Subject: Carry box for pet grooming things

Hello,

We sell pet care goods through supermarkets and household shops. Our customers keep brushes, combs, scissors and shampoo in a drawer and carry them to wherever the dog is. We want to offer them a plastic storage box with a lid and a carrying handle. It belongs at the cheap end of the shelf. We expect to sell 100,000 a year, with the body in several colours, and it must arrive ready to use.

The box should hold at least 6 litres. Brushes 240 mm long must lie flat in it, and a shampoo bottle 70 mm across and 150 mm tall must stand upright. The small things need at least three compartments, one of them long enough for 150 mm scissors. Customers want to lift these out together, and to see them from above while the box is shut.

Shelf space is 330 mm long, 240 mm deep and 210 mm high. With the handle put away, nothing may stand above the lid. Empty, the box should weigh no more than 650 g.

Filled, it carries up to 5 kg of contents in one hand. The handle needs room for four fingers, at least 70 mm wide and 30 mm high. The box must stay shut while it is carried, yet open and close with one thumb at no more than 25 N. The open lid must stay open by itself without tipping the empty box over.

It will be used indoors, often in a bathroom, with wet hands and spilt shampoo. Expect several openings a day for five years. It should keep out hair and dust but need not be watertight. It doesn't have to fit any other product.

Please propose a design and say how you would make it.

Regards,
Purchasing, pet care

# The design

**What the box has to carry**

Five kilograms of contents is about 50 N. With the box's own weight the handle carries 55 N. Several openings a day for five years is about 10,000 cycles, so few features should flex at each opening.

**Layout: a bottle beside a tray, and a handle in the lid**

1. **Outline 300 × 200 mm at the lid's flange, 182 mm high.** Latch and hinges bring the depth to 215 mm. The tub holds about 485 cm² × 10.2 cm below the tray's ledge and 533 cm² × 3.5 cm above it, together 6.8 litres.

2. **The tray covers only part of the length.** A full-length tray at this height would leave about 104 mm beneath it, and the 150 mm bottle could not stand. I end the tray 41 mm right of centre. That leaves about 95 mm at the right, with at least 165 mm of height under the lid.

3. **The handle sits on the lid.** A bail on the tub's ends would keep the load out of the latch and hinges. To clear the lid by 30 mm from a pivot at 120 mm, its arms would be 92 mm long. Folded, such a bar comes to rest on top of the lid, where nothing may stand. To fold down behind the hinges, the arms would need over 112 mm: 300 + 2 × 112 = 524 mm of bar. A short handle folds into a recess in the lid instead. The price is that latch, hinges and lid all carry the load.

4. **Five polypropylene mouldings and no bought parts.** The caps that the handle's sockets still need will make a sixth. PP stands up to shampoo and bends at snap joints without cracking. Tub, tray, handle and latch are impact copolymer. The lid is clarified random copolymer; polystyrene would be clearer, but brittle at the snapped pins. Thermoforming could not form the pins, hooks and sockets.

5. **Walls of 1.8 mm in tub and lid, 1.4 mm in the tray.** The tub has about 1,690 cm² of wall: × 0.18 cm × 0.9 g/cm³ = 270 g. At 2.5 mm it would gain 105 g and use up the mass margin. The lid's top bends under the handle, so outside the handle's recess it is 2.4 mm, which makes it (2.4/1.8)³ = 2.4 times as stiff as 1.8 mm.

**The load path from tub to hand**

6. **Sharing the load.** Contents, tub and tray weigh about 53 N. The hinge axis lies 104 mm behind the middle and the catch 95 mm in front. With the load in the middle, the latch takes 53 × 104/199 = 28 N and each hinge 13 N.

7. **Pinned hinges.** A living hinge would make lid and tub one moulding, and one shot cannot be both clear and coloured. Each lid pin is 4 mm thick and snaps through a 3.4 mm throat into a 4.3 mm bore. The hooks open downward, so carrying pulls the pins into their closed side. Taken as simply supported, a pin sees 13 × 34/8 = 55 N·mm, about 9 MPa.

8. **A latch that the load draws shut.** With a plain snap tab, the same spring sets the holding and the opening force. Here a shelf on the latch carries the tub's catch. The catch's lip lies 10° behind the pivot, and the shelf is tilted 16°. The load therefore acts 18.8 × sin 6° = 2 mm off the pivot, on the closing side. A separate claw in the middle of the shelf has a 1.25 mm barb and only stops the latch from swinging loose. It is the one snap that works at every opening.

9. **Pegs that cannot draw in.** The handle's legs splay at 28°, so each foot is pulled inward with about 27.5 × tan 28° = 15 N. A 0.8 mm tooth on each 6.5 mm peg rises behind its socket under load and holds it. Upright and unloaded, the handle sinks 0.7 mm and the tooth comes level with the socket's mouth.

**Handling it with wet hands**

10. **Lid stop at 110°.** The lid leans back past upright and needs no spring. Its lugs meet stops on the tub.

11. **Folded handle.** It lies 2.5 mm below the lid's top. A dish behind the grip lets a finger under it. The grip is 19.5 mm deep at the cusps between the fingers. At 22 mm it would leave 28.5 − 0.7 = 27.8 mm beneath them with the handle sunk, 2.2 mm too little.

12. **Tray.** Two dividers make three compartments, the longest about 177 mm. An arched grip stands near the middle. The tray's foot sits outside four kerbs on the ledge, which limits how far the tub's long walls can spread. Ribs in the shut lid limit the tray's lift to about 2 mm.

13. **Rim.** The lid's flange laps 6.5 mm over the tub's rim (1.5 mm at the hinge hooks) with about 0.5 mm a side, which keeps out dust without a seal.

**Making the five pieces**

All are injection moulded; 100,000 a year pays for steel tools.

- **Tub:** parted at the seam under the rim. The catch's lip turns down, so it opens along the pull; each hinge hook needs a side core. The sprue sits in a dimple 2 mm above the table, where its stub is clipped short.
- **Lid:** parted at the flange's edge, through the hinge pins, with the sprue in the middle of the top. The handle's sockets are open below, so the core forms them and no slides are needed.
- **Tray:** parted at its rim. Steel rises through a window in the floor to form the arch. The sprue is under the floor, inside the foot.
- **Handle:** moulded flat and parted through its pegs, with the back cored out and an edge gate at a peg's tip.
- **Latch:** the cavity forms the face. A slide from each end forms one clip's bore and half of the shelf's top. It has an edge gate at one end.

**Assembly, without screws or glue**

1. Lay the tray in the tub.
2. Hold the handle aslant and push one peg into its socket. Press the other foot down; its leg springs inward into the 5 mm gap beside the recess's island until the peg snaps home. The sockets' caps will go on next, from below.
3. Hold the lid upright and push its pins up into the tub's hooks.
4. Snap the latch on to the lid's front pin.
5. Shut the box, work the joints and fold the handle.

**Check against the brief**

| Target | Verdict |
|---|---|
| 330 × 240 × 210 mm | Met: 300 × 215 × 182 mm |
| Nothing above the lid | Met: folded handle 2.5 mm below the top |
| At most 650 g | Met by calculation: about 550 g |
| At least 6 litres | Met: 6.8 litres, tray out |
| 240 mm brush, 150 mm bottle | Met: 276 mm inside at mid-width; 165 mm of height beside the tray |
| Three compartments, 150 mm scissors | Met: three, the longest 177 mm |
| Contents lifted out together, seen from above | Met: one tray under a clear lid, though the folded handle hides part of it |
| Finger room 70 × 30 mm | Met: 76 mm wide just below the grip, and 31 − 0.7 = 30.3 mm high at the cusps even with the handle sunk |
| Carries 5 kg and stays shut | To be tested |
| At most 25 N at the thumb | To be tested; estimated 16 N to shut, 10 N to open |
| Lid stays open, empty box stands | To be tested: the tub holds with 0.27 kg × 9.81 × 0.084 m = 0.22 N·m against an estimated 0.19 |
| Five years' use, wet and with shampoo | To be tested |
| Hair and dust | Met at the rim at rest; missed at the handle's sockets, which open into the box. A snap-on PP cap must close each from below once the handle is in, at the cost of a sixth mould. What it snaps behind has to be worked out, since the core that forms the sockets draws straight down and leaves no undercut |
| Several colours, ready to use | Met: coloured tub, supplied assembled |
| Cheap | Not costed |

**Trade-offs I accept**

- With 50 N inside, the sockets rise an estimated 4.5 mm and the rim lifts 2.4 mm at the front and ends. The flange still laps it, but the box should not hang loaded for days. More stiffness would need ribs that show through the clear lid.
- Water in the handle's recess can run into the box through the sockets; their caps will slow it but not seal.
- If the tub is held down and the lid forced back, the hooks' roots yield locally from about 8 N at the lid's edge and the stop as a whole from about 18 N, by estimate. The hooks also carry the filled tub, so their rings as well as their roots must be strengthened until the stops give way first. The sections have to be worked out: thicker roots may leave sink marks on the tub's back, and the rings must still let the pins snap in.
- The tub's floor has no ribs, and the tray has some play at its rim.

The model below still has the weak hooks and the open sockets. Both hold up its release, because each cure alters the mould of the tub or the lid.

design.py (build123d, millimetres) builds the pieces and their assembly, and ends with product, the parts list, where each made piece names the folder of its shop programs. Its other words: bodies: what moves as one, the first standing still; joins: how the copies of a body hold; joints: a tree, each at 0 in the pose drawn; after: joints that move first; holds_by: the pair that keeps a setting, or hand, or load; stops: copies that meet at the end of a range; followers: pushed along until they touch; order: each copy with the way it comes from, and how far; show: about six seconds of the product at work; comes_out: pulls right out; limbs: a latch, tab or flap that bends as part of its piece; carries: the load of its use; yearly: how many are made in a year; spec: the ratings, loads, sizes and flows of such a product; turn: leaves its place by turning.

FILE: design.py
"""Carry box: tub, clear hinged lid, folding handle, latch and lift-out tray, all moulded in PP."""
from math import cos, isclose, radians, sin, tan

from build123d import *


# Plan of the lid's flange; every other outline is set in from it
LENGTH, WIDTH, CORNER_R, END_BOW = 300, 200, 35, 2.5
BAY_X, BAY_DEPTH, BAY_SLANT, BAY_R = 38, 7.5, 75, (0.5, 5.2)  # the bay in the front that takes the latch
WALL, RIB, DRAFT, SHUT_OFF = 1.8, 1.3, 1, 3  # SHUT_OFF: the draft where steel shuts on steel
PIN_D, PLAY, THROAT = 4, 0.3, 3.4  # hinge and latch pins, and the hooks and clips that snap over them
BORE_R = (PIN_D + PLAY) / 2

# Tub
BASE_INSET, BASE_R = 10.2, 6
BAND_Z, BAND_INSET, BAND_R = 103, 4.6, 2
SEAM_Z, RIM_Z, RIM_INSET = 129.5, 139.5, 2.3
PANEL = (40, 22, (2, 16))  # the bay runs on down the front: half width, slant, radii
LEDGE_Z = BAND_Z + WALL
FOOT_H, FOOT_W, DIMPLE_R, DIMPLE_H = 1, 1.5, 12, 1  # standing rim, and the dimple that keeps the gate off the table
KERB_FRONT_X, KERB_BACK_X, KERB_L, KERB_W, KERB_H = 57, 28, 8, 1, 2  # kerbs on the ledge, inside the tray's foot

# Lid
LID_Z, TOP_Z = 133, 182
DOME_INSET, DOME_LEAN, SHOULDER_R = 2.4, 5, 27
CHANNEL_X, CHANNEL_R = 40.5, 1.5
RECESS_X, RECESS_Y, RECESS_DEPTH, RECESS_DRAFT, RECESS_R = 72, 63, 11.7, 2, 0.8
DISH_X, DISH_R = 20, 10
ISLAND_GAP = 5  # inside the handle: the room into which a leg springs when its peg is fitted
TOP_WALL, SOCKET_RIB_L = 2.4, 16
GUIDE_X, GUIDE_T, GUIDE_W, GUIDE_DROP = 35, 1, 3, 4  # ribs that reach down inside the tub's rim

# Hinges
HINGE_X, HINGE_Y, LID_OPEN = 90, WIDTH / 2 + 4, 110
HOOK_W, HOOK_T, HOOK_DROP, HOOK_GAP, LUG_W, LUG_R, LUG_H = 32, 2.2, 6.2, 0.8, 3.6, 3, 18
STOP_Y, STOP_DROP, STOP_W, RELIEF_H = 3.3, 7.2, 2.4, 5  # where the lugs' tails meet the stops; the flange's relief at each hook
LUG_X = (HOOK_W + LUG_W) / 2 + HOOK_GAP

# Latch, about its pivot
LATCH_Y, LATCH_Z = -98, 144.5
LATCH_W, LATCH_DROP, LATCH_WALL, LATCH_R, LATCH_TILT = 75, 39, 2.1, 66, 9
NOTCH_W, NOTCH_DROP = 6, 3
LIP_W, LIP_DIP, LIP_Y, LIP_Z, LIP_R, LIP_LEAN = 30, 1.5, 0.3, -35.5, 45, 15
EAR_W, EAR_R = 3.5, 3.3
CLIP_X, CLIP_W = 27, 18
SHELF_W, SHELF_R, SHELF_TILT, SHELF_T = 72, 19.7, 16, 1.4  # the shelf on its back, which lies under the tub's catch
CLAW_W, SLIT_W, BARB, GUSSET_X, GUSSET_T, GUSSET_DROP = 42, 1.5, 1.25, (24.5, 32), 1.2, 31
CATCH_R, CATCH_ANGLE, CATCH_T, RAMP_PITCH, RAMP_H = 18.8, 10, 1.6, 20, 2.7  # the catch's round lip, and the ramps on top of it
CATCH_Y, CATCH_Z = CATCH_R * sin(radians(CATCH_ANGLE)), -CATCH_R * cos(radians(CATCH_ANGLE))
SHELF = Rot(Z=SHELF_TILT) * Pos(0, -SHELF_R)  # tilted further than the lip lies behind the pivot, so the load draws the latch shut
SHELF_ROOT, SHELF_TIP = -8.6, (1.1, 0.2 - SHELF_T)  # along the shelf; its tip's lower edge
ROLL_R = BORE_R + LATCH_WALL
EAR_X = LATCH_W / 2 + 0.5

# Handle, about its pivot
HANDLE_Z = TOP_Z - 7
HANDLE_T, HANDLE_H, HANDLE_R, FOOT_X, LEG_W, SPLAY = 9, 57.5, 12, 70, 13.5, 28
FINGER_W, CUSP_Z, SCALLOP = 18.5, 38, 3.5
HANDLE_WALL, BRACE_T, BRACE_PITCH = 2.5, 1.5, 8
HEEL, PEG_D, PEG_X, TOOTH_H, TOOTH_L, GROOVE_W = 4, 6.5, 75.1, 0.8, 1.6, 1.2

# Tray, from its underside
TRAY_H, TRAY_END, TRAY_R, TRAY_DRAFT, DIVIDER_H = 29, 41, 4, 3, 16
ARCH_X, ARCH_SPAN, ARCH_H, ARCH_W, ARCH_T = -47, 50, 46, 13, 2
TRAY_WALL, TRAY_GAP, TRAY_FOOT, TRAY_LEAD = 1.4, 0.6, 2.3, 3
WING_X, WING_Y = 66, -79  # the front corner reaches round the bay on to the ledge

UP, DOWN = (Align.CENTER, Align.MIN), (Align.CENTER, Align.MAX)


def run(height, angle=DRAFT):
    """How far a face that leans by angle moves over height."""
    return height * tan(radians(angle))


def between(z0, lower, z1, upper):
    """A straight-sided solid from one outline up to another."""
    return Solid.make_loft([Pos(Z=z0) * lower.wire(), Pos(Z=z1) * upper.wire()], ruled=True)


def plan(inset, bay=None, half=BAY_X, slant=BAY_SLANT, radii=BAY_R):
    """The box's outline set in by inset, with the front bay set in by bay."""
    x, y = LENGTH / 2, WIDTH / 2
    end_r = (y - CORNER_R) ** 2 / (2 * END_BOW)
    with BuildSketch() as outline:
        Rectangle(LENGTH, WIDTH - 2 * inset)
        for side in (-1, 1):
            with Locations(Pos(side * (x - end_r)) * Rot(Z=90)):
                Circle(end_r - inset, mode=Mode.INTERSECT)
        fillet(outline.vertices(), CORNER_R - inset)
        if bay is not None:
            floor_x, floor_y = half + run(bay, slant / 2), BAY_DEPTH + bay - y
            mouth_x = floor_x + run(floor_y + y, 90 - slant)
            Polygon((-mouth_x, -y - 0.1), (mouth_x, -y - 0.1), (floor_x, floor_y), (-floor_x, floor_y), align=None, mode=Mode.SUBTRACT)
            fillet(outline.vertices().filter_by(lambda v: abs(v.X) < mouth_x).sort_by(Axis.Y)[:2], radii[1] - bay)
            fillet(outline.vertices().filter_by(lambda v: abs(abs(v.X) - floor_x) < 1e-4), radii[0] + bay)
    return outline.sketch


def bay_at(z):
    """How far the tub's front panel is set in at height z."""
    return RIM_INSET + run(SEAM_Z - z)


def tub_body(t):
    """The tub without its fittings, t under its outer skin."""
    step, seam = BAND_Z + t, RIM_INSET + t
    neck = step + BAND_R
    rim = seam + run(RIM_Z - SEAM_Z) * (1 - 2 * t / WALL)  # the rim thins from both sides
    with BuildPart() as band:
        add(between(step, plan(BAND_INSET + t, bay_at(step) + t), SEAM_Z, plan(seam, seam)))
        fillet(band.edges().group_by(Axis.Z)[0], max(BAND_R - t, 0.5))
    with BuildPart() as body:
        with BuildSketch(Plane.XY.offset(neck)):
            add(plan(BASE_INSET - run(neck) + t, bay_at(neck) + t, *PANEL))
        extrude(amount=FOOT_H + t - neck, taper=DRAFT)
        fillet(body.edges().group_by(Axis.Z)[0], BASE_R - t)
        with Locations((0, 0, FOOT_H + t)):
            Cone(DIMPLE_R, DIMPLE_R / 2, DIMPLE_H, align=(Align.CENTER, *UP), mode=Mode.SUBTRACT)
        add(band.part)
        add(between(SEAM_Z, plan(seam, seam), RIM_Z, plan(rim, rim)))
    return body.part


def hinge_hook():
    """The tub's half of a hinge, about its axis."""
    out, root = BORE_R + HOOK_T, WIDTH / 2 - BAND_INSET - HINGE_Y
    seam, tip = SEAM_Z - LID_Z, THROAT - BORE_R
    with BuildPart() as hook:
        # A ring on an arm, open downward: the carried load pulls the pin into its closed side, and the lid's flange swings round it
        with BuildSketch(Plane.YZ) as section:
            Polygon((-out, 0), (-out - 0.1, seam), (root, seam), (root, -HOOK_DROP - 0.2), (-BORE_R - 0.1, -HOOK_DROP), (-BORE_R, 0), align=None)
            fillet(section.vertices().sort_by_distance((-out, seam))[0], 0.6)
            fillet(section.vertices().sort_by_distance((-BORE_R, -HOOK_DROP))[0], HOOK_T)
            Circle(out)
            Circle(BORE_R, mode=Mode.SUBTRACT)
            Polygon((-BORE_R, 0), (-BORE_R - 0.1, -HOOK_DROP), (out, -HOOK_DROP), (out, seam), (BORE_R + 0.1, seam), (tip, -BORE_R), (tip, 0), align=None, mode=Mode.SUBTRACT)
        extrude(amount=HOOK_W / 2, both=True)
        # Ribs tie the ring and its arm to the wall
        with BuildSketch(Plane.XY.offset(seam)), Locations((0, -STOP_Y)), GridLocations(HOOK_W / 2 - RIB, 0, 3, 1):
            Rectangle(RIB, -STOP_Y - root, align=DOWN)
        extrude(amount=STOP_DROP, both=True, taper=DRAFT / 2)
        # A stop for the tail of each of the lid's lugs
        with BuildSketch(Plane.XY.offset(seam)), Locations((-LUG_X, -STOP_Y), (LUG_X, -STOP_Y)):
            Rectangle(STOP_W, -STOP_Y - root, align=DOWN)
        extrude(amount=-STOP_DROP, taper=DRAFT / 2)
    return hook.part


def make_tub():
    panel_y = BAY_DEPTH + RIM_INSET - WIDTH / 2
    lip_y, lip_z = LATCH_Y + CATCH_Y, LATCH_Z + CATCH_Z
    with BuildPart() as room:
        add(tub_body(WALL))
        # Kerbs, by which the tray ties the long walls together
        y = WIDTH / 2 - BASE_INSET + run(LEDGE_Z) - WALL + KERB_W / 2 + 0.1
        with BuildSketch(Plane.XY.offset(LEDGE_Z)), Locations((-KERB_FRONT_X, -y), (KERB_FRONT_X, -y), (-KERB_BACK_X, y), (KERB_BACK_X, y)):
            Rectangle(KERB_L, KERB_W)
        extrude(amount=KERB_H, taper=DRAFT, mode=Mode.SUBTRACT)
    with BuildPart() as ramps:
        # Ramps on the catch turn a hanging latch's lower edge outward as the lid comes down
        with BuildSketch(Plane.XY.offset(SEAM_Z)), Locations((0, panel_y)), GridLocations(RAMP_PITCH, 0, 4, 1):
            Rectangle(RIB, WALL)
            Rectangle(RIB, panel_y - lip_y + CATCH_T / 2, align=DOWN)
        extrude(amount=RAMP_H, taper=DRAFT)
        split(bisect_by=Plane((0, lip_y - CATCH_T / 2, SEAM_Z), z_dir=(0, 1, -1)))
    with BuildPart() as tub:
        add([tub_body(0), ramps.part])
        # Catch: a ledge across the bay with a lip that turns down
        with BuildSketch(Plane.YZ):
            with Locations((lip_y, SEAM_Z)):
                Rectangle(panel_y + WALL / 2 - lip_y, WALL, align=(Align.MIN, Align.MAX))
                Rectangle(CATCH_T, SEAM_Z - lip_z, align=DOWN)
            with Locations((lip_y, lip_z)):
                Circle(CATCH_T / 2)
        extrude(amount=BAY_X + RIM_INSET + WALL, both=True)
        with Locations([(x, HINGE_Y, LID_Z) for x in (-HINGE_X, HINGE_X)]):
            add(hinge_hook())
        add(room.part, mode=Mode.SUBTRACT)
        # Standing rim
        inset, bay = BASE_INSET + BASE_R + 0.2, bay_at(0) + BASE_R + 0.2
        with BuildSketch(Plane.XY.offset(FOOT_H)):
            add(plan(inset, bay, *PANEL))
            add(plan(inset + FOOT_W, bay + FOOT_W, *PANEL), mode=Mode.SUBTRACT)
        extrude(amount=-FOOT_H)
    return tub.part


def handle_outline(heel, x=FOOT_X, top=HANDLE_H, bend=0, gap=0, cusp_r=2.5):
    """The handle or its recess: heel below the pivot, x at it and top above it; the legs splay from bend, and gap lies under the scallops."""
    cusp = CUSP_Z - gap
    inner, knee = ((FOOT_X - LEG_W - gap - run(z, SPLAY), z) for z in (bend, cusp - 3))
    with BuildSketch() as outline:
        with BuildLine():
            SagittaArc((0, cusp), (FINGER_W, cusp), SCALLOP)
            leg = Polyline(knee, inner, (inner[0], -heel), (x, -heel), (x, bend), (x - run(top - bend, SPLAY), top), (0, top))
            TangentArc(knee, (FINGER_W, cusp), tangent=-(leg % 0))
            mirror(about=Plane.YZ)
        make_face()
        fillet(outline.vertices().group_by(Axis.Y)[-1].filter_by(lambda v: abs(v.X) > 1), HANDLE_R)
        fillet(outline.vertices().filter_by_position(Axis.Y, cusp - 0.1, cusp + 0.1), cusp_r)
        fillet(outline.vertices().filter_by_position(Axis.Y, bend - 0.1, bend + 0.1), 4)
    return outline.sketch


def roof(t):
    """The height of the lid's top, t under its outer skin; the top is thicker than the sides."""
    return TOP_Z - t * TOP_WALL / WALL


def recess(t):
    """The hollow in the lid's top that the handle folds into, with its finger dish, grown by t."""
    dish = Axis((0, RECESS_Y - 2, TOP_Z + 1), (-1, 0, 0))
    with BuildPart() as hollow:
        with BuildSketch(Plane.XY.offset(TOP_Z)) as rim:
            add(handle_outline(HANDLE_T / 2 + 0.4, RECESS_X, RECESS_Y, bend=7, gap=ISLAND_GAP, cusp_r=8))
            fillet(rim.vertices().group_by(Axis.Y)[0], 1.5)
            if t:
                offset(amount=t)
        extrude(amount=-RECESS_DEPTH - t, taper=RECESS_DRAFT)
        fillet(hollow.edges().group_by(Axis.Z)[0], 0.5 + t)
        with BuildSketch(Plane(dish.position)):
            Ellipse(DISH_X + t, DISH_R + t)
            Rectangle(3 * DISH_X, 2 * DISH_R, align=UP, mode=Mode.INTERSECT)
        revolve(axis=dish, revolution_arc=180)
    return hollow.part


def channel(t):
    """The channel that runs down the lid's front to the latch, grown by t; it fades out in the top."""
    foot, top = BAY_DEPTH + DOME_INSET + t - WIDTH / 2, roof(t) + 0.3
    knee, high = foot + run(top - RIM_Z, DOME_LEAN), TOP_Z + 10 - RIM_Z
    with BuildPart() as cut:
        with BuildSketch(Plane.YZ) as side:
            Polygon((-WIDTH / 2, RIM_Z), (foot, RIM_Z), (knee, top), (0, top), (0, RIM_Z + high), (-WIDTH / 2, RIM_Z + high), align=None)
            fillet(side.vertices().sort_by_distance((knee, top))[0], SHOULDER_R - t)
        extrude(amount=2 * CHANNEL_X, both=True)
        with BuildSketch(Plane.XZ), Locations((0, RIM_Z)):
            half = CHANNEL_X + t
            Polygon((-half, 0), (half, 0), (half + run(high), high), (-half - run(high), high), align=None)
        extrude(amount=WIDTH, mode=Mode.INTERSECT)
        fillet(cut.edges().filter_by(GeomType.ELLIPSE), CHANNEL_R + t)
    return cut.part


def lid_body(t):
    """The lid without its fittings, t under its outer skin."""
    with BuildPart() as flange:
        with BuildSketch(Plane.XY.offset(LID_Z)):
            add(plan(t, t))
        extrude(amount=RIM_Z + WALL - t - LID_Z, taper=DRAFT)
        if t == 0:
            fillet(flange.edges().group_by(Axis.Z)[-1], WALL)
    with BuildPart() as body:
        with BuildSketch(Plane.XY.offset(RIM_Z)):
            add(plan(DOME_INSET + t))
        extrude(amount=roof(t) - RIM_Z, taper=DOME_LEAN)
        fillet(body.edges().group_by(Axis.Z)[-1], SHOULDER_R - t)
        add(channel(t), mode=Mode.SUBTRACT)
        if t == 0:
            fillet(body.edges(Select.NEW).filter_by(lambda e: e.center().Z > RIM_Z + 1), CHANNEL_R)
        add(recess(t), mode=Mode.SUBTRACT)
        front = body.edges().sort_by_distance((FOOT_X - LEG_W / 2, -HANDLE_T / 2 - t, roof(t)))[0]
        dish = body.edges().filter_by(lambda e: e.geom_type != GeomType.LINE and abs(e.center().X) < DISH_X + t and e.center().Z > roof(t) - 0.5 and e.center().Y > RECESS_Y)
        fillet([front, *dish], RECESS_R + t / 3)
        add(flange.part)
    return body.part


def latch_ears():
    """The two ears on the lid's flange that carry the latch's pin."""
    drop = LID_Z - LATCH_Z
    with BuildPart() as ears:
        with BuildSketch(Plane.YZ), Locations((LATCH_Y, LATCH_Z)):
            Circle(EAR_R)
            Polygon((-EAR_R, 0), (run(drop) - EAR_R, drop), (EAR_R - run(drop), drop), (EAR_R, 0), align=None)
        extrude(amount=LATCH_W, both=True)
        with BuildSketch(Plane.XY.offset(LID_Z)), Locations((0, LATCH_Y)), GridLocations(2 * EAR_X + EAR_W, 0, 2, 1):
            Rectangle(EAR_W, 4 * EAR_R)
        extrude(amount=-2 * drop, taper=DRAFT / 2, mode=Mode.INTERSECT)
    return ears.part


def hinge_pin():
    """The lid's half of a hinge, about its axis."""
    root = WIDTH / 2 - DOME_INSET - WALL - HINGE_Y
    tail = Vector(-STOP_Y, -STOP_DROP).rotate(Axis.Z, LID_OPEN)
    with BuildPart() as pin:
        # A pin between two lugs that slope up the dome; their tails swing down against the tub's stops
        with BuildSketch(Plane.YZ) as side:
            Polygon((tail.X, 0), (tail.X - 0.1, LUG_R - 1), (root, LUG_H), (root, 0), align=None)
            fillet(side.vertices().sort_by_distance((tail.X, LUG_R))[0], LUG_R - 1)
        extrude(amount=HOOK_W, both=True)
        with BuildSketch(), GridLocations(2 * LUG_X, 0, 2, 1):
            Rectangle(LUG_W, HOOK_W)
        extrude(amount=LUG_H, taper=DRAFT, mode=Mode.INTERSECT)
        with BuildSketch(*[Plane.YZ.offset(x) for x in (-LUG_X, LUG_X)]):
            with BuildLine():
                under = CenterArc((0, 0), LUG_R, 180, LID_OPEN)
                Polyline(under @ 1, tail, (tail.X, 0), under @ 0)
            make_face()
        extrude(amount=LUG_W / 2, both=True)
        Cylinder(PIN_D / 2, 2 * LUG_X, rotation=(0, 90, 0))
    return pin.part


def reliefs():
    """The gaps in the lid's flange that let the open lid's pins rise into the hooks."""
    with BuildPart() as gaps:
        with BuildSketch(Plane.XY.offset(LID_Z)), Locations((0, WIDTH / 2 - WALL / 2)), GridLocations(2 * HINGE_X, 0, 2, 1):
            Rectangle(HOOK_W + 2 * HOOK_GAP - PLAY, WALL + 1)
        extrude(amount=RELIEF_H, taper=SHUT_OFF)
    return gaps.part


def guide(gap):
    """A rib about the foot of the lid's inner wall: it backs the tub's rim across gap, and its end holds the tray down."""
    high = TOP_Z - RIM_Z
    with BuildPart() as rib:
        with BuildSketch(Plane.YZ), Locations((gap, 0)):
            Polygon((-WALL, 0), (0, 0), (0.05, -GUIDE_DROP / 2), (GUIDE_W - 1, -GUIDE_DROP), (GUIDE_W, -GUIDE_DROP), (GUIDE_W + run(high), high), (-WALL, high), align=None)
        extrude(amount=WALL, both=True)
        with BuildSketch(Plane.XY.offset(-GUIDE_DROP)):
            Rectangle(GUIDE_T, 4 * GUIDE_W)
        extrude(amount=high, taper=-DRAFT / 2, mode=Mode.INTERSECT)
    return rib.part


def peg_slots():
    """The seats of the handle's pegs: round above, and open below for the mould's core, which shuts off on their slanted end."""
    with BuildPart() as slots:
        with BuildSketch(Plane.YZ.offset(PEG_X + TOOTH_L)):
            with BuildLine():
                crown = CenterArc((0, HANDLE_Z), (PEG_D + PLAY) / 2, SHUT_OFF, 180 - 2 * SHUT_OFF)
                foot = crown @ 0 - (crown % 0) * RECESS_DEPTH
                Polyline(crown @ 1, (-foot.X, foot.Y), foot, crown @ 0)
            make_face()
        extrude(amount=-PEG_D - TOOTH_L)
        split(bisect_by=Plane((RECESS_X - 1, 0, TOP_Z), z_dir=Vector(1, 0, 0).rotate(Axis.Y, SHUT_OFF)))
        fillet(slots.faces().sort_by(Axis.X)[0].edges().sort_by(Axis.Z)[1:], 1)
        mirror(about=Plane.YZ)
    return slots.part


def socket():
    """The collar round the seat of the right peg, and two ribs that spread its pull into the lid's top."""
    inside, deep = PEG_D + 2 * (TOOTH_H + PLAY), RECESS_DEPTH + WALL
    with BuildPart() as collar:
        with BuildSketch(Plane.XY.offset(TOP_Z)), Locations((PEG_X - PLAY, 0)):
            Rectangle(2 * SOCKET_RIB_L, inside + 2 * RIB + PLAY)
            Rectangle(SOCKET_RIB_L, inside, align=(Align.MIN, Align.CENTER), mode=Mode.SUBTRACT)
        extrude(amount=-deep, taper=DRAFT / 2)
        split(bisect_by=Plane((PEG_X, 0, TOP_Z - deep), z_dir=(-deep, 0, SOCKET_RIB_L)))
    return collar.part


def make_lid():
    x, y = LENGTH / 2 - DOME_INSET - WALL, WIDTH / 2 - DOME_INSET - WALL
    with BuildPart() as room:
        add(lid_body(WALL))
        # Sockets for the handle's pegs
        with PolarLocations(0, 2):
            add(socket(), mode=Mode.SUBTRACT)
        # Guide ribs behind the latch, at the ends and at the back, where they need room to swing
        with Locations([(side * GUIDE_X, BAY_DEPTH - y, RIM_Z) for side in (-1, 1)]):
            add(guide(0.1), mode=Mode.SUBTRACT)
        for side in (-1, 1):
            with Locations(Pos(side * x, 0, RIM_Z) * Rot(Z=side * 90), Pos(side * GUIDE_X, y, RIM_Z) * Rot(Z=180)):
                add(guide(1.1), mode=Mode.SUBTRACT)
    with BuildPart() as lid:
        add(lid_body(0))
        # Latch pin between two ears, propped in the middle by a rib, whose foot stops the latch from swinging inward
        add(latch_ears())
        for z in (LID_Z, LATCH_Z):
            with BuildSketch(Plane.XY.offset(z)), Locations((0, BAY_DEPTH - y)):
                Rectangle(WALL - run(z - LID_Z), BAY_DEPTH - y - LATCH_Y + PIN_D / 2 + run(LATCH_Z - z, SHUT_OFF), align=DOWN)
        loft(ruled=True)
        with Locations((0, LATCH_Y, LATCH_Z)):
            Cylinder(PIN_D / 2, 2 * EAR_X + EAR_W, rotation=(0, 90, 0))
        with Locations([(x, HINGE_Y, LID_Z) for x in (-HINGE_X, HINGE_X)]):
            add(hinge_pin())
        add([room.part, reliefs(), peg_slots()], mode=Mode.SUBTRACT)
    return lid.part


def pegs():
    """The handle's pegs, about its pivot."""
    r, root, tip = PEG_D / 2, FOOT_X - HANDLE_WALL + 0.2, PEG_X + TOOTH_L
    with BuildPart() as peg:
        with BuildSketch():
            Polygon((root, 0), (tip, 0), (tip, r), (RECESS_X - 2 * PLAY, r), (FOOT_X + 0.2, HEEL - 0.2), (root, HEEL - 0.2), align=None)
        revolve(axis=Axis.X)
        # A tooth, which the load lifts behind the socket so that the leg cannot draw in
        with BuildSketch(Plane.YZ.offset(PEG_X)), Locations((0, TOOTH_H / 2)):
            SlotCenterToCenter(TOOTH_H, PEG_D, rotation=90)
        extrude(amount=TOOTH_L)
        # A bevel below, which springs the leg inward on the edge of the recess
        split(bisect_by=Plane((tip, 0, GROOVE_W), z_dir=(-1, 0, 1)))
        mirror(about=Plane.YZ)
    return peg.part

def make_handle():
    half = HANDLE_T / 2
    with BuildPart() as handle:
        with BuildSketch(Plane.XZ):
            add(handle_outline(HEEL))
        extrude(amount=half, both=True, taper=DRAFT)
        fillet(handle.edges().group_by(Axis.Y)[0].filter_by(lambda e: e.center().Z > 0.5 - HEEL), 2)
        fillet(handle.edges().group_by(Axis.Y)[-1].filter_by(lambda e: e.center().Z > 0.5 - HEEL), 0.6)
        # Round heels; their flat lets the upright handle sink, so that the pegs' teeth pass under the sockets
        with BuildSketch(Plane.YZ):
            Rectangle(2 * HANDLE_T, HANDLE_T, align=DOWN)
            Circle(half - 0.05, mode=Mode.SUBTRACT)
        extrude(amount=RECESS_X, both=True, mode=Mode.SUBTRACT)
        # The back is cored out; zigzag braces keep the legs and the grip from twisting
        with BuildSketch(Plane.XZ.offset(-half)):
            add(handle_outline(HEEL))
            offset(amount=-HANDLE_WALL)
            for side in (-1, 1):
                leg = Pos(side * (FOOT_X - LEG_W / 2)) * Rot(Z=side * SPLAY)
                with Locations([leg * Pos(0, k * BRACE_PITCH) * Rot(Z=-side * 45 * (-1) ** k) for k in range(7)]):
                    Rectangle(BRACE_T, 2 * BRACE_PITCH, mode=Mode.SUBTRACT)
            with Locations([Pos((2 * k - 3) * BRACE_PITCH, (CUSP_Z + HANDLE_H) / 2) * Rot(Z=-45 * (-1) ** k) for k in range(4)]):
                Rectangle(BRACE_T, 3.5 * BRACE_PITCH, mode=Mode.SUBTRACT)
        extrude(amount=HANDLE_T - HANDLE_WALL, taper=DRAFT, mode=Mode.SUBTRACT)
        add(pegs())
        # A groove in each peg's back cores it out
        with BuildSketch(Plane.XZ.offset(-half)), GridLocations(FOOT_X + PEG_X + TOOTH_L + 1, 0, 2, 1):
            Rectangle(PEG_X + TOOTH_L - FOOT_X + 1, GROOVE_W)
        extrude(amount=half + 1, taper=DRAFT, mode=Mode.SUBTRACT)
    return handle.part


def latch_body(t):
    """All that lies behind the latch's face, t under it: a rolled top, a long curve and the thumb lip."""
    centre = Vector(LATCH_R - ROLL_R, 0).rotate(Axis.Z, -LATCH_TILT)
    with BuildPart() as body:
        with BuildSketch(Plane.YZ):
            with BuildLine():
                roll = CenterArc((0, 0), ROLL_R - t, 90, 90 - LATCH_TILT)
                face = CenterArc(centre, LATCH_R - t, 180 - LATCH_TILT, 55)
                Polyline(face @ 1, (25, (face @ 1).Y), (25, -10), (0, -10), roll @ 0)
            make_face()
        extrude(amount=LATCH_W, both=True)
        with BuildSketch(Plane((0, LIP_Y, LIP_Z), (1, 0, 0), Vector(0, 0, 1).rotate(Axis.X, -LIP_LEAN))):
            with Locations((0, LIP_R)):
                Circle(LIP_R - t)
            Rectangle(2 * LIP_R, LIP_R / 1.5, mode=Mode.INTERSECT)
        extrude(amount=15, both=True)
        split(bisect_by=Plane.XY.offset(-LATCH_DROP - 4))
        fillet(body.edges().filter_by(GeomType.BSPLINE), 6 + t)
    return body.part


def gussets():
    """Ribs that stiffen the shelf's ends, which carry the tub, and ride over the catch when the lid comes down on a hanging latch."""
    root, tip = ((SHELF * Pos(*point)).position for point in ((SHELF_ROOT, -SHELF_T / 2), SHELF_TIP))
    with BuildPart() as ribs:
        with BuildSketch(Plane.YZ):
            Polygon(root, (0, -GUSSET_DROP), tip, align=None)
        extrude(amount=SHELF_W / 2, both=True)
        with BuildSketch(Plane.XZ.offset(3)), Locations([(side * x, 0) for side in (-1, 1) for x in GUSSET_X]):
            Rectangle(GUSSET_T, 2 * LATCH_DROP)
        extrude(amount=-12, taper=DRAFT / 2, mode=Mode.INTERSECT)
    return ribs.part


def make_latch():
    ends = [Plane.YZ.offset(x) for x in (-CLIP_X, CLIP_X)]
    with BuildPart() as latch:
        add(latch_body(0))
        add(latch_body(LATCH_WALL), mode=Mode.SUBTRACT)
        with BuildSketch(Plane.XZ) as front:
            with BuildLine():
                lip = SagittaArc((-LIP_W / 2, -LATCH_DROP), (LIP_W / 2, -LATCH_DROP), -LIP_DIP)
                Polyline(lip @ 1, (LATCH_W / 2, -LATCH_DROP), (LATCH_W / 2, 10), (-LATCH_W / 2, 10), (-LATCH_W / 2, -LATCH_DROP), lip @ 0)
            make_face()
            fillet(front.vertices().sort_by_distance((0, -LATCH_DROP))[2:4], 3)
            fillet(front.vertices().sort_by_distance((0, -LATCH_DROP))[:2], 30)
            with Locations((0, 10)):
                SlotOverall(2 * (10 + NOTCH_DROP), NOTCH_W, rotation=90, mode=Mode.SUBTRACT)
        extrude(amount=10, both=True, mode=Mode.INTERSECT)
        fillet(latch.edges().filter_by(GeomType.CIRCLE).filter_by(lambda e: isclose(e.radius, ROLL_R)), 1.3)
        # Clips that snap on the lid's pin
        with BuildSketch(*ends):
            gap = THROAT / 2
            Circle(ROLL_R)
            Polygon((0, 0), (-3.5, 0), (-3.5, -ROLL_R - 0.1), (0, -ROLL_R), align=None)
            Circle(BORE_R, mode=Mode.SUBTRACT)
            Polygon((0, -gap), (gap, -gap), (ROLL_R, -gap - 1.2), (ROLL_R, gap + 1.2), (gap, gap), (0, gap), align=None, mode=Mode.SUBTRACT)
        extrude(amount=CLIP_W / 2, both=True)
        # The shelf that the tub hangs on
        with BuildSketch(Plane.YZ), Locations(SHELF):
            Polygon((SHELF_ROOT, -SHELF_T), SHELF_TIP, (1.3, -0.5), (0.2, 0), (SHELF_ROOT, 0), align=None)
        extrude(amount=SHELF_W / 2, both=True)
        fillet(latch.edges(Select.NEW), 0.6)
        # Two slits free the middle of the shelf as a springy claw, whose barb snaps behind the lip of the catch
        with BuildSketch(Plane.YZ), Locations(SHELF):
            Polygon((-1.6, 0), (-1.6, -0.5), (1.3, -0.5), (1.6, 0.4), (-0.2, BARB), (-0.5, BARB), align=None)
        extrude(amount=CLAW_W / 2, both=True)
        with BuildSketch(Plane.XY.offset(-SHELF_R)) as slits:
            with Locations((0, -0.8)), GridLocations(CLAW_W + SLIT_W, 0, 2, 1):
                Trapezoid(SLIT_W + 2 * run(10), 10, 90 + DRAFT, align=UP)
            fillet(slits.vertices().group_by(Axis.Y)[0], 0.6)
        extrude(amount=5, both=True, mode=Mode.SUBTRACT)
        add(gussets())
    return latch.part


def tray_plan(z, t):
    """The tray's outline at height z, t under its outer skin; its notch for the bay widens downward, to guide it home."""
    grow = run(z, TRAY_DRAFT) - t
    with BuildSketch() as outline:
        add(plan(BAND_INSET + WALL + TRAY_GAP - grow, bay_at(LEDGE_Z + z) + WALL + TRAY_GAP + t, BAY_X + TRAY_LEAD * (1 - z / TRAY_H), radii=(-1.5, 7.5)))
        with Locations((TRAY_END + grow, WING_Y + grow), (WING_X + grow, -WIDTH / 2)):
            Rectangle(LENGTH, WIDTH, align=Align.MIN, mode=Mode.SUBTRACT)
        fillet(outline.vertices().sort_by_distance((TRAY_END, WING_Y))[0], TRAY_R + t)
        fillet(outline.vertices().group_by(Axis.X)[-1] + outline.vertices().sort_by_distance((TRAY_END, WIDTH / 2))[:1], TRAY_R - t)
    return outline.sketch


def arch(t, wider=0, height=ARCH_H):
    """The tray's arch as a solid hump up to height: t under its outer skin, and wider on both sides."""
    half, spring = ARCH_SPAN / 2 - t, ARCH_H - ARCH_SPAN / 2
    lean = run(spring, TRAY_DRAFT)
    with BuildPart() as hump:
        with BuildSketch(Plane.YZ.offset(ARCH_X)):
            with BuildLine():
                legs = Polyline((lean - half, spring), (-half, 0), (half, 0), (half - lean, spring))
                TangentArc(legs @ 1, legs @ 0, tangent=legs % 1)
            make_face()
        extrude(amount=ARCH_W, both=True)
        with BuildSketch(), Locations((ARCH_X, 0)):
            Rectangle(ARCH_W + 2 * wider, 2 * ARCH_SPAN)
        extrude(amount=height, taper=TRAY_DRAFT, mode=Mode.INTERSECT)
    return hump.part


def make_tray():
    floor = TRAY_FOOT + TRAY_WALL
    with BuildPart() as room:
        add(between(floor, tray_plan(floor, TRAY_WALL), TRAY_H, tray_plan(TRAY_H, TRAY_WALL)))
        fillet(room.edges().group_by(Axis.Z)[0], 0.6)
        # Dividers: one across the tray, and one from it to the left end
        with BuildSketch(), Locations((ARCH_X, 0)):
            Rectangle(RIB, WIDTH)
            Rectangle(LENGTH / 2, RIB, align=(Align.MAX, Align.CENTER))
        extrude(amount=DIVIDER_H, taper=DRAFT / 2, mode=Mode.SUBTRACT)
    with BuildPart() as tray:
        add(between(0, tray_plan(0, 0), TRAY_H, tray_plan(TRAY_H, 0)))
        add(room.part, mode=Mode.SUBTRACT)
        # The arch stands on a collar round a window in the floor
        add([arch(0), arch(0, TRAY_WALL, DIVIDER_H)])
        add(arch(ARCH_T), mode=Mode.SUBTRACT)
        # The walls run on under the floor as a foot, which stands outside the tub's kerbs
        add(between(0, tray_plan(0, TRAY_WALL - 0.3), TRAY_FOOT, tray_plan(TRAY_FOOT, TRAY_WALL - 0.1)), mode=Mode.SUBTRACT)
    return tray.part


if __name__ == "__main__":
    assembly = Compound(children=[
        Location() * make_tub(),  # Tub-1
        Location((0, 0, LEDGE_Z)) * make_tray(),  # Tray-1
        Location() * make_lid(),  # Lid-1
        Location((0, 0, HANDLE_Z)) * make_handle(),  # Handle-1
        Location((0, LATCH_Y, LATCH_Z)) * make_latch(),  # Latch-1
    ])

BLUE, GREY = "#b0cde2 plastic", "#c3c6cd plastic"
AXIS, HINGE, PIVOT = [-1, 0, 0], [0, HINGE_Y, LID_Z], [0, LATCH_Y, LATCH_Z]
LATCH_IN, LATCH_OPEN, HANDLE_UP, HANDLE_DOWN = -1.4, 198.3, -3.4, 90
product = {
    "name": "Carry box with clear lid and tray",
    "yearly": 100000,
    "pieces": {  # the lid is clarified random copolymer, the rest impact copolymer
        "Tub": {"folder": "tub", "material": "PP", "finish": BLUE},
        "Tray": {"folder": "tray", "material": "PP", "finish": BLUE},
        "Lid": {"folder": "lid", "material": "PP", "finish": "clear"},
        "Handle": {"folder": "handle", "material": "PP", "finish": GREY},
        "Latch": {"folder": "latch", "material": "PP", "finish": GREY},
    },
    "bodies": {"tub": ["Tub-1"], "tray": ["Tray-1"], "lid": ["Lid-1"], "handle": ["Handle-1"], "latch": ["Latch-1"]},
    "joins": [["Lid-1", "Tub-1", "snap"], ["Handle-1", "Lid-1", "snap"], ["Latch-1", "Lid-1", "snap"]],
    "joints": [
        {"name": "lid", "type": "hinge", "on": "tub", "moves": "lid", "at": HINGE, "axis": AXIS, "range": [0, LID_OPEN], "after": {"latch": 60}, "holds_by": "hand"},
        # The latch swings loose only when it is open; shut, its claw holds it behind the tub's lip
        {"name": "latch", "type": "hinge", "on": "lid", "moves": "latch", "at": PIVOT, "axis": AXIS, "range": [LATCH_IN, LATCH_OPEN], "holds_by": "hand"},
        {"name": "handle", "type": "hinge", "on": "lid", "moves": "handle", "at": [0, 0, HANDLE_Z], "axis": AXIS, "range": [HANDLE_UP, HANDLE_DOWN], "holds_by": "hand"},
        {"name": "tray", "type": "slide", "on": "tub", "moves": "tray", "at": [ARCH_X, 0, LEDGE_Z], "axis": [0, 0, 1], "range": [0, 80],
         "after": {"latch": 60, "lid": LID_OPEN}, "comes_out": True, "holds_by": "hand"},
    ],
    "stops": [
        {"joint": "lid", "at": 0, "between": ["Lid-1", "Tub-1"]},
        {"joint": "lid", "at": LID_OPEN, "between": ["Lid-1", "Tub-1"]},
        {"joint": "tray", "at": 0, "between": ["Tray-1", "Tub-1"]},
        {"joint": "latch", "at": LATCH_IN, "between": ["Latch-1", "Lid-1"]},
        {"joint": "latch", "at": LATCH_OPEN, "between": ["Latch-1", "Lid-1"]},
        {"joint": "handle", "at": HANDLE_UP, "between": ["Handle-1", "Lid-1"]},
        {"joint": "handle", "at": HANDLE_DOWN, "between": ["Handle-1", "Lid-1"]},
    ],
    "limbs": [{"name": "claw", "of": "Latch-1", "box": [[-(CLAW_W + SLIT_W) / 2, -0.7, -SHELF_R - 4], [(CLAW_W + SLIT_W) / 2, 9, 3.5 - SHELF_R]],
               "at": [0, LATCH_Y - 1.7, LATCH_Z - SHELF_R - 2.3], "axis": AXIS, "range": [0, 9]}],
    "followers": [{"joint": "claw", "between": ["claw", "Tub-1"], "toward": -1}],
    "carries": [{"on": ["Tub-1"], "newtons": 50}],
    # The width is over the latch and the hinges, which stand out from the flange
    "spec": {"size": [LENGTH, 215, None], "grams": 550, "loads": [{"on": "Handle-1", "newtons": 55, "way": [0, 0, 1]}]},
    "order": [
        {"put": ["Tub-1"]},
        {"put": ["Tray-1"], "from": [0, 0, 1], "travel": 60},
        # The handle is held aslant and its right peg pushed in; the left foot is then pressed down, its leg springing toward the island
        {"group": "top", "steps": [{"put": ["Lid-1"]}, {"put": ["Handle-1"], "turn": {"at": [RECESS_X, 0, HANDLE_Z], "axis": [0, 1, 0], "angle": 5},
                                                        "path": [[0, 0, PLAY / 2 - TOOTH_H], [-ISLAND_GAP, 0, 0], [0, 0, 20]]}]},
        {"put": ["@top"], "turn": {"at": HINGE, "axis": AXIS, "angle": 90}, "path": [[0, 0, -6], [0, 20, 0], [0, 0, 60]]},
        {"put": ["Latch-1"], "turn": {"at": PIVOT, "axis": AXIS, "angle": 45}, "from": [0, -1, 1], "travel": 20},
    ],
    "show": [
        {"move": {"handle": HANDLE_DOWN}, "seconds": 0.8},
        {"move": {"latch": 60}, "seconds": 0.7},
        {"move": {"lid": LID_OPEN}, "seconds": 1.4},
        {"move": {"tray": 80}, "seconds": 1},
        {"move": {"tray": 0}, "seconds": 0.8},
        {"move": {"lid": 0}, "seconds": 1.2},
        {"move": {"latch": 0, "handle": 0}, "seconds": 0.8},
    ],
}
